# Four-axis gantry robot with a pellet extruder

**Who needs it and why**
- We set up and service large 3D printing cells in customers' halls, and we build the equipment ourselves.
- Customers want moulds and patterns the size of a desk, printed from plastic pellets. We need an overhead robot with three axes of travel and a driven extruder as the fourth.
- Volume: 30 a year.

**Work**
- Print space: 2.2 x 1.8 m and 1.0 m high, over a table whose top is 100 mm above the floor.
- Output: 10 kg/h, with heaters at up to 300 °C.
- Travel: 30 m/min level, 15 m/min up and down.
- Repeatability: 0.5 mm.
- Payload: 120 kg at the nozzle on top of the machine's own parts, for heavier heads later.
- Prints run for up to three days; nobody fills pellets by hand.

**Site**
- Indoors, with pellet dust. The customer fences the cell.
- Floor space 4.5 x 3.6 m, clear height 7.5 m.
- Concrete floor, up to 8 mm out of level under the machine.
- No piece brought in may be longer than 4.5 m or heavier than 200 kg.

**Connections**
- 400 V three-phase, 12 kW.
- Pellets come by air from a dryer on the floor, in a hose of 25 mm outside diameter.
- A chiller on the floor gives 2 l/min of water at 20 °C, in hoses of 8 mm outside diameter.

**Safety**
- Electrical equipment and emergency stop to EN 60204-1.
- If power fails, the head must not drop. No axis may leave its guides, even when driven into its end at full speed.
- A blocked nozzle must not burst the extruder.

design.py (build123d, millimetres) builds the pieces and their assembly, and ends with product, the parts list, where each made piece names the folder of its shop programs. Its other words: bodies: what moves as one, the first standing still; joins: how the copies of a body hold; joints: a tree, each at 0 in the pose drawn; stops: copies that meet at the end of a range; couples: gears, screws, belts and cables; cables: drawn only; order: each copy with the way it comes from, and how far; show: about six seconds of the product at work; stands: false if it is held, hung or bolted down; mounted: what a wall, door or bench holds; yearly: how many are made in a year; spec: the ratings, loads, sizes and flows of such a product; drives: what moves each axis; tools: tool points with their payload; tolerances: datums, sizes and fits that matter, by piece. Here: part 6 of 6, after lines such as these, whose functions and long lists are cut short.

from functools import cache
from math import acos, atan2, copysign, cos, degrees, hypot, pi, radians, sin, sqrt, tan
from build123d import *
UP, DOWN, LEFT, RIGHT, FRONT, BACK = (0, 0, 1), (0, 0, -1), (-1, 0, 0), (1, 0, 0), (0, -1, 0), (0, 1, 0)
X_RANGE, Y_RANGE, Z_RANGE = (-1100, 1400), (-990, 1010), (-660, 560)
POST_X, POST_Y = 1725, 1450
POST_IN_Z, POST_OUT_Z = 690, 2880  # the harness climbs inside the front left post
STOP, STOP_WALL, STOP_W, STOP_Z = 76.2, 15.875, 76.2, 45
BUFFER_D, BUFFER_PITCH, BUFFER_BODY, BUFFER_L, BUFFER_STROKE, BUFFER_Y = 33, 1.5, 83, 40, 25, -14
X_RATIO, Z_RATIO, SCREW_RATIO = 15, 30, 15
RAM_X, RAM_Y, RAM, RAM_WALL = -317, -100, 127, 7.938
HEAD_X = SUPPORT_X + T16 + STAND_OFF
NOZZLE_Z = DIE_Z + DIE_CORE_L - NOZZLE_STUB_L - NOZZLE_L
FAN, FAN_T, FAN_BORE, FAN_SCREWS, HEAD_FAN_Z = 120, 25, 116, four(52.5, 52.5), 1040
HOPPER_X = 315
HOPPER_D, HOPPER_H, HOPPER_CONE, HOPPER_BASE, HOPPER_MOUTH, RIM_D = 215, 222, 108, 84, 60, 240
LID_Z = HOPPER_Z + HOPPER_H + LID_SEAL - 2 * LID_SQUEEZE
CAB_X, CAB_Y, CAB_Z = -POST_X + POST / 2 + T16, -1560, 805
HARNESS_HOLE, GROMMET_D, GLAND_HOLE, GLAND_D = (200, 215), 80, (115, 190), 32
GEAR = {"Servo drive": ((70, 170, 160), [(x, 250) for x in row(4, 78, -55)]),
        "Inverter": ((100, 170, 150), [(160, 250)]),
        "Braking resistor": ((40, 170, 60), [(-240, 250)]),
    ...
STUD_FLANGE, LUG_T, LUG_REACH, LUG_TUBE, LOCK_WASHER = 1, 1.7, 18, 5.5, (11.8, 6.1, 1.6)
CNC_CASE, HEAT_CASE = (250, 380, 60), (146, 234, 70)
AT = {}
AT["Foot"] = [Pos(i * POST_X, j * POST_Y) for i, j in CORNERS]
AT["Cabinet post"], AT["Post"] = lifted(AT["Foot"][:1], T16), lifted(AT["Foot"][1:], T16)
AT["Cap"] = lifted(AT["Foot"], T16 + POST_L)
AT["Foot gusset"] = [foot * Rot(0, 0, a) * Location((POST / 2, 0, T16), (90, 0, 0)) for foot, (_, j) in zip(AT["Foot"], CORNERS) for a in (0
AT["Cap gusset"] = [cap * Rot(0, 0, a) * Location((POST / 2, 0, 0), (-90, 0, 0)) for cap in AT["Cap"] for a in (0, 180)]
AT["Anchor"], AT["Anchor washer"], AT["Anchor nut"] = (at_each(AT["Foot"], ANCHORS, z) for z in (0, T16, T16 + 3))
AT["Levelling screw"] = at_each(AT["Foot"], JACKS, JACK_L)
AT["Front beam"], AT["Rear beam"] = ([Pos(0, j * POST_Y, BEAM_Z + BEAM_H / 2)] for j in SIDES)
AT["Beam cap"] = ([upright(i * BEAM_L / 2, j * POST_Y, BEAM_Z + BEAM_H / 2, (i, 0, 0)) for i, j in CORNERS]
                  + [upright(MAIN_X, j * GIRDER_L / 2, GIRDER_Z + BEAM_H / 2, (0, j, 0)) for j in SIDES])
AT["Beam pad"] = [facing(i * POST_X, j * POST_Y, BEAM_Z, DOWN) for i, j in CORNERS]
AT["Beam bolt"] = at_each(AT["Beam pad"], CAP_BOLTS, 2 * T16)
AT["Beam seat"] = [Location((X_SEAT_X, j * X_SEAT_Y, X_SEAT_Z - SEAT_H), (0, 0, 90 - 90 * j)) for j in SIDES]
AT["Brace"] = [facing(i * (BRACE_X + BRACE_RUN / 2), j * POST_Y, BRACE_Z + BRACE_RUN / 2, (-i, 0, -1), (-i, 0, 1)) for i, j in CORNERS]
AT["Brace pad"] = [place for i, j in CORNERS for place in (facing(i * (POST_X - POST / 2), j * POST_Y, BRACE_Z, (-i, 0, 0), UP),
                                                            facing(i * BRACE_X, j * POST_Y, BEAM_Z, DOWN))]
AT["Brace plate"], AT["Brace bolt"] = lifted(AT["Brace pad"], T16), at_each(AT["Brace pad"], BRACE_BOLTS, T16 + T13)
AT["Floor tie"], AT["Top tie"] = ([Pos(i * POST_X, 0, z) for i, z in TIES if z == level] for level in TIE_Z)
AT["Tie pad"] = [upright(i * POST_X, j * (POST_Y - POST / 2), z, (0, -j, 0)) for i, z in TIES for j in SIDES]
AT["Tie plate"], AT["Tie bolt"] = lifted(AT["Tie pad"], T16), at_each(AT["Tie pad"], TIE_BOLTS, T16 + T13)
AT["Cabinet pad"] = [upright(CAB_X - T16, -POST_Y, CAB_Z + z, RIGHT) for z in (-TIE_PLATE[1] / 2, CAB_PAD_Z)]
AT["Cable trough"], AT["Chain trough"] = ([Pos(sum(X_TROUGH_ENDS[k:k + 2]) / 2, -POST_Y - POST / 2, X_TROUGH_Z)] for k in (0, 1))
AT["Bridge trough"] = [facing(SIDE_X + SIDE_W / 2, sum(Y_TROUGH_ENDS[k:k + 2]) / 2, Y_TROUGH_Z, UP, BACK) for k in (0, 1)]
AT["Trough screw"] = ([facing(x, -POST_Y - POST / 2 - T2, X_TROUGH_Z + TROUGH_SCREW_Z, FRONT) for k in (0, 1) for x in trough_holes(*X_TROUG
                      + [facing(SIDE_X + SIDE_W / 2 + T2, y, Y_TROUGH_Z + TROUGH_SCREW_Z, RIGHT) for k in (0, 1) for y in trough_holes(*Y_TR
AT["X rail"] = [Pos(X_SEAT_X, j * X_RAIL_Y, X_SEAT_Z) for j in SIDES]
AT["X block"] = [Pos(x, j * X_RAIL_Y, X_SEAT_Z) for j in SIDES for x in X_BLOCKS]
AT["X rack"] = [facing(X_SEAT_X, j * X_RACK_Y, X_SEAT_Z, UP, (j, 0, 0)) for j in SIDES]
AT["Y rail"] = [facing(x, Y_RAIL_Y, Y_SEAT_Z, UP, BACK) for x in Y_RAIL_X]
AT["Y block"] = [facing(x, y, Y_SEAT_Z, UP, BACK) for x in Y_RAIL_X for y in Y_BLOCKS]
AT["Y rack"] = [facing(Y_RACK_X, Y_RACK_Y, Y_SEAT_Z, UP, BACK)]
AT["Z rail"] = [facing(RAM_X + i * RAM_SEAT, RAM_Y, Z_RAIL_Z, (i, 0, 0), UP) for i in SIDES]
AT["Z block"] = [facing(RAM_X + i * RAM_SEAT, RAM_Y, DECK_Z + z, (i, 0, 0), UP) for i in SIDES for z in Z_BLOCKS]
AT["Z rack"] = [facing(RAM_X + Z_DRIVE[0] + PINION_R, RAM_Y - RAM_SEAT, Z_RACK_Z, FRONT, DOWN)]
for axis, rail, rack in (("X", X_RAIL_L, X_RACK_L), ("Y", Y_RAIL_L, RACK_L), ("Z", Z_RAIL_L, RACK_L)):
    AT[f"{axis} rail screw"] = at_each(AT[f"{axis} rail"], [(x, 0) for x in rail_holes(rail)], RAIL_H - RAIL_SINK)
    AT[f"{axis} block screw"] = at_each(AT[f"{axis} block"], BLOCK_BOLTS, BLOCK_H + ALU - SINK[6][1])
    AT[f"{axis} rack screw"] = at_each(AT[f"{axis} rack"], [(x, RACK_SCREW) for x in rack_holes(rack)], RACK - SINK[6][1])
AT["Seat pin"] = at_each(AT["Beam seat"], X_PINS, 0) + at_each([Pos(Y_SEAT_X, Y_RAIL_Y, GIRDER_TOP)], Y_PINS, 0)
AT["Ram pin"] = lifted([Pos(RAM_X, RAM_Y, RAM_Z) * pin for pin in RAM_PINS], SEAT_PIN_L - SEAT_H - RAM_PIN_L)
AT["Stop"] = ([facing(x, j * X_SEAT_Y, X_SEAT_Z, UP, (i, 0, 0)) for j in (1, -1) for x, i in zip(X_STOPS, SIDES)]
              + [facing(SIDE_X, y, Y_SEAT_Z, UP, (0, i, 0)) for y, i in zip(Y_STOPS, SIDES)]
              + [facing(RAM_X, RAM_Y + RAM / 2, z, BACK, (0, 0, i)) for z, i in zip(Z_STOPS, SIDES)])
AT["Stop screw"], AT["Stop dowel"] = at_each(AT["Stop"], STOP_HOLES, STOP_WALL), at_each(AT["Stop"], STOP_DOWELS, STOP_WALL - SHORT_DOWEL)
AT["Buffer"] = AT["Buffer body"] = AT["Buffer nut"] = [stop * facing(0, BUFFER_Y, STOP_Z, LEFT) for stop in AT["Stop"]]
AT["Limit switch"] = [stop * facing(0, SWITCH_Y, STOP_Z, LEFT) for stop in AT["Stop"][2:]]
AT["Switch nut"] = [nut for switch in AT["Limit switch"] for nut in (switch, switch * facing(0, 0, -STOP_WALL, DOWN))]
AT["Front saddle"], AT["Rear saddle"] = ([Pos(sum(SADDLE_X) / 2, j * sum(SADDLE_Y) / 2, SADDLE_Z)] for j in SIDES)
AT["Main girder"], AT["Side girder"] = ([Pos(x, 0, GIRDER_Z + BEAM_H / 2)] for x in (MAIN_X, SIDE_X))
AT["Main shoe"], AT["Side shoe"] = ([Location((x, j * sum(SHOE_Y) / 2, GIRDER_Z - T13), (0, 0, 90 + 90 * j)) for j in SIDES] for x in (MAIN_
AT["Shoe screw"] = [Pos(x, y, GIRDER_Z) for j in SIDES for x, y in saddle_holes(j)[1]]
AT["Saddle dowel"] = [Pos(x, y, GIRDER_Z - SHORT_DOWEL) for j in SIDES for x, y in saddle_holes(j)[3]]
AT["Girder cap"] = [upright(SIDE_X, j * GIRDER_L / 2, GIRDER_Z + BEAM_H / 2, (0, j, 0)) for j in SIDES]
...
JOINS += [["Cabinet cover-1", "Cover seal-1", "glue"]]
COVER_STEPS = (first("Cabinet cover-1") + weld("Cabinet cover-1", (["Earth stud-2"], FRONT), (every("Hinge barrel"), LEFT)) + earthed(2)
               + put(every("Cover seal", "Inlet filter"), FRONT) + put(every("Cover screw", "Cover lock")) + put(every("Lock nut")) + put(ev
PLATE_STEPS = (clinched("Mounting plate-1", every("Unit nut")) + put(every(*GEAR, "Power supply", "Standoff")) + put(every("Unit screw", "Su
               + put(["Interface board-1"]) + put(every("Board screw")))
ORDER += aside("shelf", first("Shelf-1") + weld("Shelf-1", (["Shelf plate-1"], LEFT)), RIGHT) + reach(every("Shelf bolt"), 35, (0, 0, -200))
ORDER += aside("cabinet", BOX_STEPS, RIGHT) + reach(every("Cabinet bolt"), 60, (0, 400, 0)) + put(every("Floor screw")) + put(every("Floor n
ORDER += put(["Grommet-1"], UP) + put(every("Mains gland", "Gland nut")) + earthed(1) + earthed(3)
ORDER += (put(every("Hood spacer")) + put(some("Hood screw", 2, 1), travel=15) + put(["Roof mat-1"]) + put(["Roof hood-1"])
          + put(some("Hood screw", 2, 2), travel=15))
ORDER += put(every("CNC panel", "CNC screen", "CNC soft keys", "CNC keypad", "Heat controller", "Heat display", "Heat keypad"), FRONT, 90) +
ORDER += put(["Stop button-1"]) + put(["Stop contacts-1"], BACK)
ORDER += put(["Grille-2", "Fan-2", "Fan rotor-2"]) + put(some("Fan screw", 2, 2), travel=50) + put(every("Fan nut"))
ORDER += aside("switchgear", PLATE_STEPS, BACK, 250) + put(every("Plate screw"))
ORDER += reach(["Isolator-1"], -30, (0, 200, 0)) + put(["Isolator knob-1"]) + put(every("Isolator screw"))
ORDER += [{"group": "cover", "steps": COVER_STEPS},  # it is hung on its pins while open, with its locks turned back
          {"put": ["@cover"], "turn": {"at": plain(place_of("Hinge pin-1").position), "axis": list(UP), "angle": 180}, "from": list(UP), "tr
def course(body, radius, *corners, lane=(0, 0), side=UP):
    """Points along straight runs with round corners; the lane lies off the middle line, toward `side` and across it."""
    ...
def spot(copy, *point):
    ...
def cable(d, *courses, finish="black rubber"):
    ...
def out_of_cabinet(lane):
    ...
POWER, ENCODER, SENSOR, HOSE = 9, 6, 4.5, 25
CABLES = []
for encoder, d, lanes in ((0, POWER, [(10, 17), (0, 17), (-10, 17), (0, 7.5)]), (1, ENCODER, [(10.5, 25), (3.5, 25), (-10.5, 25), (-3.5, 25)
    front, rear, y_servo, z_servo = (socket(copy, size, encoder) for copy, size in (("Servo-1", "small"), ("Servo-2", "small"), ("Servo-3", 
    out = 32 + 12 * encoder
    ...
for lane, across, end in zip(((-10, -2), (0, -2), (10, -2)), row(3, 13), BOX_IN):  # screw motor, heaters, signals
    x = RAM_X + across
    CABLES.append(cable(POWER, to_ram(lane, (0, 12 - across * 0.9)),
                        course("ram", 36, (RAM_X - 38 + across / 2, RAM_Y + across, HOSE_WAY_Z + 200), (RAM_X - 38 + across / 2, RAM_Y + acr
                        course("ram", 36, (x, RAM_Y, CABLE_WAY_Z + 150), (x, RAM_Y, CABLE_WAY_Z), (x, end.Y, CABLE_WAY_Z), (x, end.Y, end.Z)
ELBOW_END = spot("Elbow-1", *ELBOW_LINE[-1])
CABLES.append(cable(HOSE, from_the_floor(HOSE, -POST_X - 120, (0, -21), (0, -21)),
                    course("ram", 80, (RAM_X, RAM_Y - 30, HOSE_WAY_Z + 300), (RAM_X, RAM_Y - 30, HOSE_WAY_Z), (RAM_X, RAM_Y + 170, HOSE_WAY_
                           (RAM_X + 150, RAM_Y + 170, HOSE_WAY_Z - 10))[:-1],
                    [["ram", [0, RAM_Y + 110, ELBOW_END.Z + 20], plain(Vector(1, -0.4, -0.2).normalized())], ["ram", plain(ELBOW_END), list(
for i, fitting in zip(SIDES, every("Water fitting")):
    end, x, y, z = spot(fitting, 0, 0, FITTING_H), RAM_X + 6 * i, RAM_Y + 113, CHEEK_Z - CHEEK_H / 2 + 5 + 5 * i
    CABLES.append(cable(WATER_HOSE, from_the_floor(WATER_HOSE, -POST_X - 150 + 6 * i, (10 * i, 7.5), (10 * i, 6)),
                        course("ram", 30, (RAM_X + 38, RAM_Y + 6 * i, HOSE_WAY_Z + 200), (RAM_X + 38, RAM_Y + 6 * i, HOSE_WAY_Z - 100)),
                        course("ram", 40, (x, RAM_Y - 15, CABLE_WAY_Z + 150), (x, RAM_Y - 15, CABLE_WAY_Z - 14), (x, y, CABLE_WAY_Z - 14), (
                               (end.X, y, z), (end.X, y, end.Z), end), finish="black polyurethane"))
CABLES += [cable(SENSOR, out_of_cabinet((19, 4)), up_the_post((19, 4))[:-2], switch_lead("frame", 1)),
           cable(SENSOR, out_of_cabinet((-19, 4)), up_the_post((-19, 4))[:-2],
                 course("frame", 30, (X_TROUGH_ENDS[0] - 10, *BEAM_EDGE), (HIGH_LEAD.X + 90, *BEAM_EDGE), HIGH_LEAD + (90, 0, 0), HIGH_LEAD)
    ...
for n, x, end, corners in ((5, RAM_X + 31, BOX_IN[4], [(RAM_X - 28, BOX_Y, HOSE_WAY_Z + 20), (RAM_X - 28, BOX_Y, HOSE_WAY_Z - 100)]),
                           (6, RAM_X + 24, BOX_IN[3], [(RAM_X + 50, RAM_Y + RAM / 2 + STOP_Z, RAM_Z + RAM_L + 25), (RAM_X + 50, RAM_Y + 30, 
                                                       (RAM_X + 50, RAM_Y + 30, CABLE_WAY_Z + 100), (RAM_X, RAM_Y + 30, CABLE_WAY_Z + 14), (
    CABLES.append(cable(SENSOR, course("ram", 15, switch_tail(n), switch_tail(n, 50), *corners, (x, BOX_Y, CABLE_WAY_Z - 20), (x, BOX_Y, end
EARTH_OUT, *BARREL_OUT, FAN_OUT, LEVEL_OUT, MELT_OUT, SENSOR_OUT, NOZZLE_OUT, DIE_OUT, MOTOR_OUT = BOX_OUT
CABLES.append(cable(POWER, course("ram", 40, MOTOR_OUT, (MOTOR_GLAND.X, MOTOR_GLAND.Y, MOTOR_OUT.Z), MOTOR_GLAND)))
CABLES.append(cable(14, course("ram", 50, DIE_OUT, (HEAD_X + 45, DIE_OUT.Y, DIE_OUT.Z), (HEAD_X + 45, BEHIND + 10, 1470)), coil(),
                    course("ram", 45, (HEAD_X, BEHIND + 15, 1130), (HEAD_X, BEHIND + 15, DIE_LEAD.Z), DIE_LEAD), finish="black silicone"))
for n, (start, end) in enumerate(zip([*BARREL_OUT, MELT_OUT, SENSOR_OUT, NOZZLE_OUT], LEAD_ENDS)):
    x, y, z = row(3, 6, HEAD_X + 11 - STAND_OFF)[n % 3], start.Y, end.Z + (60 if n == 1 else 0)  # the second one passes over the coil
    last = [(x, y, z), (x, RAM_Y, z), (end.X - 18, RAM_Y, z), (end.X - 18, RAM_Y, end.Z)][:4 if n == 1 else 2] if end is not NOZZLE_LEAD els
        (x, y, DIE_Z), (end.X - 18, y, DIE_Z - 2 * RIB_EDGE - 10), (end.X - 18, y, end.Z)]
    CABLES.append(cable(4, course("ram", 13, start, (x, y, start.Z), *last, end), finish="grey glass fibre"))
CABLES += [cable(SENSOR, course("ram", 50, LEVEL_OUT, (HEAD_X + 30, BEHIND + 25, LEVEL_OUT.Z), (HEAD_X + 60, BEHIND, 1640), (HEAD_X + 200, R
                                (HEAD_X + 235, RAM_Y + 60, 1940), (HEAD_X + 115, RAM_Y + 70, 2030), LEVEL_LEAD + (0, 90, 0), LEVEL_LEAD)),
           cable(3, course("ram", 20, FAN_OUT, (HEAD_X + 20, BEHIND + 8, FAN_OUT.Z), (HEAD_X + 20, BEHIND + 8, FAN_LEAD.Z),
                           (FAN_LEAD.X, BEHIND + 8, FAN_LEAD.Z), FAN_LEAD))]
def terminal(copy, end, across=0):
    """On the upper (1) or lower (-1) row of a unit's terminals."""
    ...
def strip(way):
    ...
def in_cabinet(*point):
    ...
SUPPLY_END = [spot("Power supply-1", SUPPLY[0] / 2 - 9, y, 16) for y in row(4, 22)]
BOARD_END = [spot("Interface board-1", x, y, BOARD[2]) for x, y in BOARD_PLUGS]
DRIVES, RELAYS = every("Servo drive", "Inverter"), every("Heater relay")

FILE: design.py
WIRES = ([(7, terminal("Breaker-1", -1), terminal("Contactor-1", -1, 11)), (7, terminal("Contactor-1", 1), terminal("Contactor-2", -1, -11)),
          (5, terminal("Breaker-1", -1, 16), terminal("Supply breaker-1", -1)), (5, terminal("Supply breaker-1", 1), SUPPLY_END[0]),
          (6, terminal("Contactor-2", 1, -11), terminal("Heater breaker-1", -1)), (4, terminal("Braking resistor-1", 1), terminal("Servo drive-1", 1, 22))]
         + [(6, terminal("Contactor-2", 1, 11), terminal(unit, 1, -11)) for unit in DRIVES]
         + [(5, terminal(unit, 1, 11), terminal(following, 1, 0)) for unit, following in zip(DRIVES, DRIVES[1:4])]  # DC bus, both poles
         + [(3, strip(-8), terminal("Servo drive-1", -1, -22))]  # 24 V for the drives' control, looped on from one to the next
         + [(3, terminal(unit, -1, -11), terminal(following, -1, -22)) for unit, following in zip(DRIVES, DRIVES[1:4])]
         + [(4, terminal("Heater breaker-1", 1), terminal(unit, 1)) for unit in RELAYS]
         + [(7, terminal(unit, -1), strip(2 * k - 6)) for k, unit in enumerate(DRIVES)]
         + [(4, terminal(unit, -1), strip(2 * k + 6)) for k, unit in enumerate(RELAYS)]
         + [(3.5, terminal(unit, -1, 22), strip(2 * k - 5)) for k, unit in enumerate(DRIVES)]  # bus, encoder and safe torque off
         + [(3, terminal(unit, -1, 11), strip(2 * k + 7)) for k, unit in enumerate(RELAYS)]  # from the temperature controller
         + [(3, SUPPLY_END[1], terminal("Safety relay-1", 1, -5)), (3, SUPPLY_END[2], BOARD_END[0]), (3, SUPPLY_END[3], strip(-8)),
            (3, terminal("Safety relay-1", 1, 5), terminal("Contactor-1", 1, 16)), (3, terminal("Safety relay-1", -1, 5), terminal("Contactor-2", -1, 16)),
            (3, terminal("Safety relay-1", -1, -5), strip(-10)), (5, BOARD_END[1], strip(-12)), (5, BOARD_END[2], strip(-14)),
            (3, BOARD_END[0], terminal("Safety relay-1", -1)), (3, terminal("Safety relay-1", 1), BOARD_END[1]),  # the brake's 24 V
            (3, terminal("Inverter-1", -1, 33), strip(4))])  # the inverter's release
for d, a, b in WIRES:
    run = [a + (b - a) * k / 20 for k in range(21)]
    passed = [at.position.Y + depth for unit, ((w, h, depth), _) in GEAR.items() for at in AT[unit]
              if any(abs(p.X - at.position.X) < w / 2 + d and abs(p.Z - at.position.Z) < h / 2 + d for p in run)]
    level = max(a.Y + 3 * d + 10, b.Y + 3 * d + 10, *[top + 2 * d + 2 for top in passed])
    CABLES.append(cable(d, course("frame", 3 * d, a, (a.X, level, a.Z), (b.X, level, b.Z), b), finish="blue plastic" if d < 4 else "black plastic"))

# from the front's controls and the fan, under the mounting plate, to the terminal strip
for k, (d, start) in enumerate(((8, spot("CNC panel-1", 90, 70 - CNC_CASE[1] / 2, -30)), (4, spot("Stop contacts-1", 0, -19, -36)),
                                (7, spot("Heat controller-1", 0, -HEAT_CASE[1] / 2, -36)))):
    end, floor = spot("Terminal strip-1", -60 - 30 * k, -GEAR["Terminal strip"][0][1] / 2, 25), CAB_Z + 25
    CABLES.append(cable(d, course("frame", 30, start, (start.X, start.Y, floor), (end.X, end.Y, floor), end), finish="grey plastic"))
COOLER_LEAD, ISOLATOR_IN, ISOLATOR_OUT = spot("Fan-2", 30, FAN / 2, FAN_T / 2), spot("Isolator-1", 0, -28, -40), spot("Isolator-1", 0, 0, -62)
CABLES += [cable(3, course("frame", 15, COOLER_LEAD, (COOLER_LEAD.X, COOLER_LEAD.Y, strip(-16).Z), (strip(-16).X, COOLER_LEAD.Y, strip(-16).Z), strip(-16))),
           cable(8, course("frame", 25, ISOLATOR_OUT, (terminal("Breaker-1", 1).X, ISOLATOR_OUT.Y, ISOLATOR_OUT.Z),
                           (terminal("Breaker-1", 1).X, ISOLATOR_OUT.Y, terminal("Breaker-1", 1).Z), terminal("Breaker-1", 1)), finish="black plastic"),
           cable(17, course("frame", 110, in_cabinet(-150, -560, 8.5 - CAB_Z), in_cabinet(0, -300, 9 - CAB_Z),
                            in_cabinet(*GLAND_HOLE, -260), in_cabinet(*GLAND_HOLE, 120), (ISOLATOR_IN.X, ISOLATOR_IN.Y, ISOLATOR_IN.Z - 180), ISOLATOR_IN))]  # mains, 5 x 6

# to the pellet dryer
BLOWER_WAY = out_of_cabinet((12, -18))[:2]
BLOWER_DROP = Vector(BLOWER_WAY[1][1])

CABLES.append(cable(SENSOR, BLOWER_WAY, course("frame", 60, BLOWER_DROP, (BLOWER_DROP.X, BLOWER_DROP.Y, POST_IN_Z - 50), (-POST_X - 75, 310 - POST_Y, POST_IN_Z - 50),
                                               (-POST_X - 75, 310 - POST_Y, SENSOR / 2), (-POST_X - 75, 420 - POST_Y, SENSOR / 2))[1:]))

# earth wires: cabinet, its cover (with a loop for its whole swing), frame, and head
FLOOR_LUG, COVER_LUG, POST_LUG, HEAD_LUG = (spot(lug, LUG_REACH, 0, LUG_TUBE / 2) for lug in every("Earth lug"))
WAY_DOWN, COVER_PE, HEAD_PE = out_of_cabinet((0, -15))[:2], terminal("Terminal strip-1", -1, 187), EARTH_OUT + (16, 0, 0)
DROP = Vector(WAY_DOWN[1][1])
CABLES += [cable(4, *wire, finish="green and yellow plastic") for wire in (
    [course("frame", 15, strip(-17), (strip(-17).X, FLOOR_LUG.Y, strip(-17).Z), FLOOR_LUG + (40, 0, 0), FLOOR_LUG)],
    [course("frame", 15, COVER_PE, COVER_PE + (0, 60, 0), COVER_PE + (20, 70, 0))[:3],
     course("cover", 25, COVER_LUG + (90, -55, 60), COVER_LUG + (170, -55, 30), COVER_LUG + (170, 0, 0), COVER_LUG)],
    [WAY_DOWN, course("frame", 30, DROP, (DROP.X, DROP.Y, POST_LUG.Z), (POST_LUG.X, DROP.Y, POST_LUG.Z), POST_LUG)[1:]],
    [course("ram", 15, EARTH_OUT, HEAD_PE, HEAD_PE - (0, 0, 70), (HEAD_LUG.X, HEAD_PE.Y, HEAD_LUG.Z + 45), (HEAD_LUG.X, HEAD_PE.Y, HEAD_LUG.Z), HEAD_LUG)])]

product = {
    "name": "Four-axis gantry robot with pellet extruder",
    "yearly": 30,
    "pieces": PIECES,
    "bodies": BODIES,
    "joins": JOINS,
    "joints": JOINTS,
    # the rear saddle meets two more buffers at the same time; one pair for each end
    "stops": [{"joint": joint, "at": end, "between": [piece, f"Buffer-{n}"]} for joint, end, piece, n in (
        ("x", X_RANGE[0], "Front saddle-1", 3), ("x", X_RANGE[1], "Front saddle-1", 4), ("y", Y_RANGE[0], "Carriage-1", 5),
        ("y", Y_RANGE[1], "Carriage-1", 6), ("z", Z_RANGE[1], "Carriage-1", 7), ("z", Z_RANGE[0], "Tower back-1", 8))]
    + [{"joint": "cover", "at": COVER_OPEN, "between": ["Cabinet cover-1", "Cabinet post-1"]}],
    "couples": COUPLES,
    "drives": [rack_drive("x", ["Servo stator-1", "Servo rotor-1"], 2, 3.2, X_RATIO),
               rack_drive("y", ["Servo stator-3", "Servo rotor-3"], 1, 3.2, X_RATIO),
               rack_drive("z", ["Z servo stator-1", "Z servo rotor-1"], 1, 4.8, Z_RATIO, brake=True),
               {"joint": "screw", "by": ["Screw motor-1", "Screw rotor-1"], "rated": 205, "peak": 300, "speed": 1440 * 6 / SCREW_RATIO}],
    "tools": [{"on": "Nozzle-1", "at": [HEAD_X, RAM_Y, NOZZLE_Z], "payload_kg": 120}],
    "cables": CABLES,
    "order": ORDER,
    "show": [{"move": {"z": -620}, "seconds": 2},
             {"move": {"x": -900, "screw": 810}, "seconds": 1.5, "steady": True},
             {"move": {"y": -500, "screw": 1260}, "seconds": 0.8, "steady": True},
             {"move": {"x": 0, "screw": 2070}, "seconds": 1.5, "steady": True},
             {"move": {"y": 0, "screw": 2520}, "seconds": 0.8, "steady": True},
             {"move": {"z": -450}, "seconds": 0.6}],
    "tolerances": {"together": [[foot, end] for foot in ("Main shoe", "Side shoe") for end in ("Front saddle", "Rear saddle")]},
    "stands": False,
    "mounted": every("Anchor", "Foot"),
    "spec": {"grams": 1600000,
             "volts": 400, "watts": 12000,
             "hot": {band: 300 for band in every("Barrel heater", "Melt heater", "Die heater", "Nozzle heater")},
             "loads": [{"in": "Barrel-1", "bar": 350},  # where the disc bursts; it works at 200
                       {"on": "Stop-8", "newtons": 17000, "way": list(UP), "at": plain(spot("Stop-8", 0, BUFFER_Y, STOP_Z))},  # 420 J over the buffer's stroke
                       {"on": "Hopper-1", "newtons": 200, "way": list(BACK), "at": [HOPPER_X, RAM_Y - HOPPER_D / 2, LID_Z - 40]}],  # a hand
             # pellets as far as the screw, melt from there on; the bore is the channel of the metering zone
             "flows": [{"of": "plastic pellets", "bar": 0, "in": plain(ELBOW_END + (5, 0, 0)), "out": [HEAD_X, RAM_Y, NOZZLE_Z + 5], "bore": 2},
                       {"of": "water", "bar": 3, "in": plain(spot("Water fitting-1", 0, 0, 10)), "out": plain(spot("Water fitting-2", 0, 0, 10)), "bore": 5}]},
}
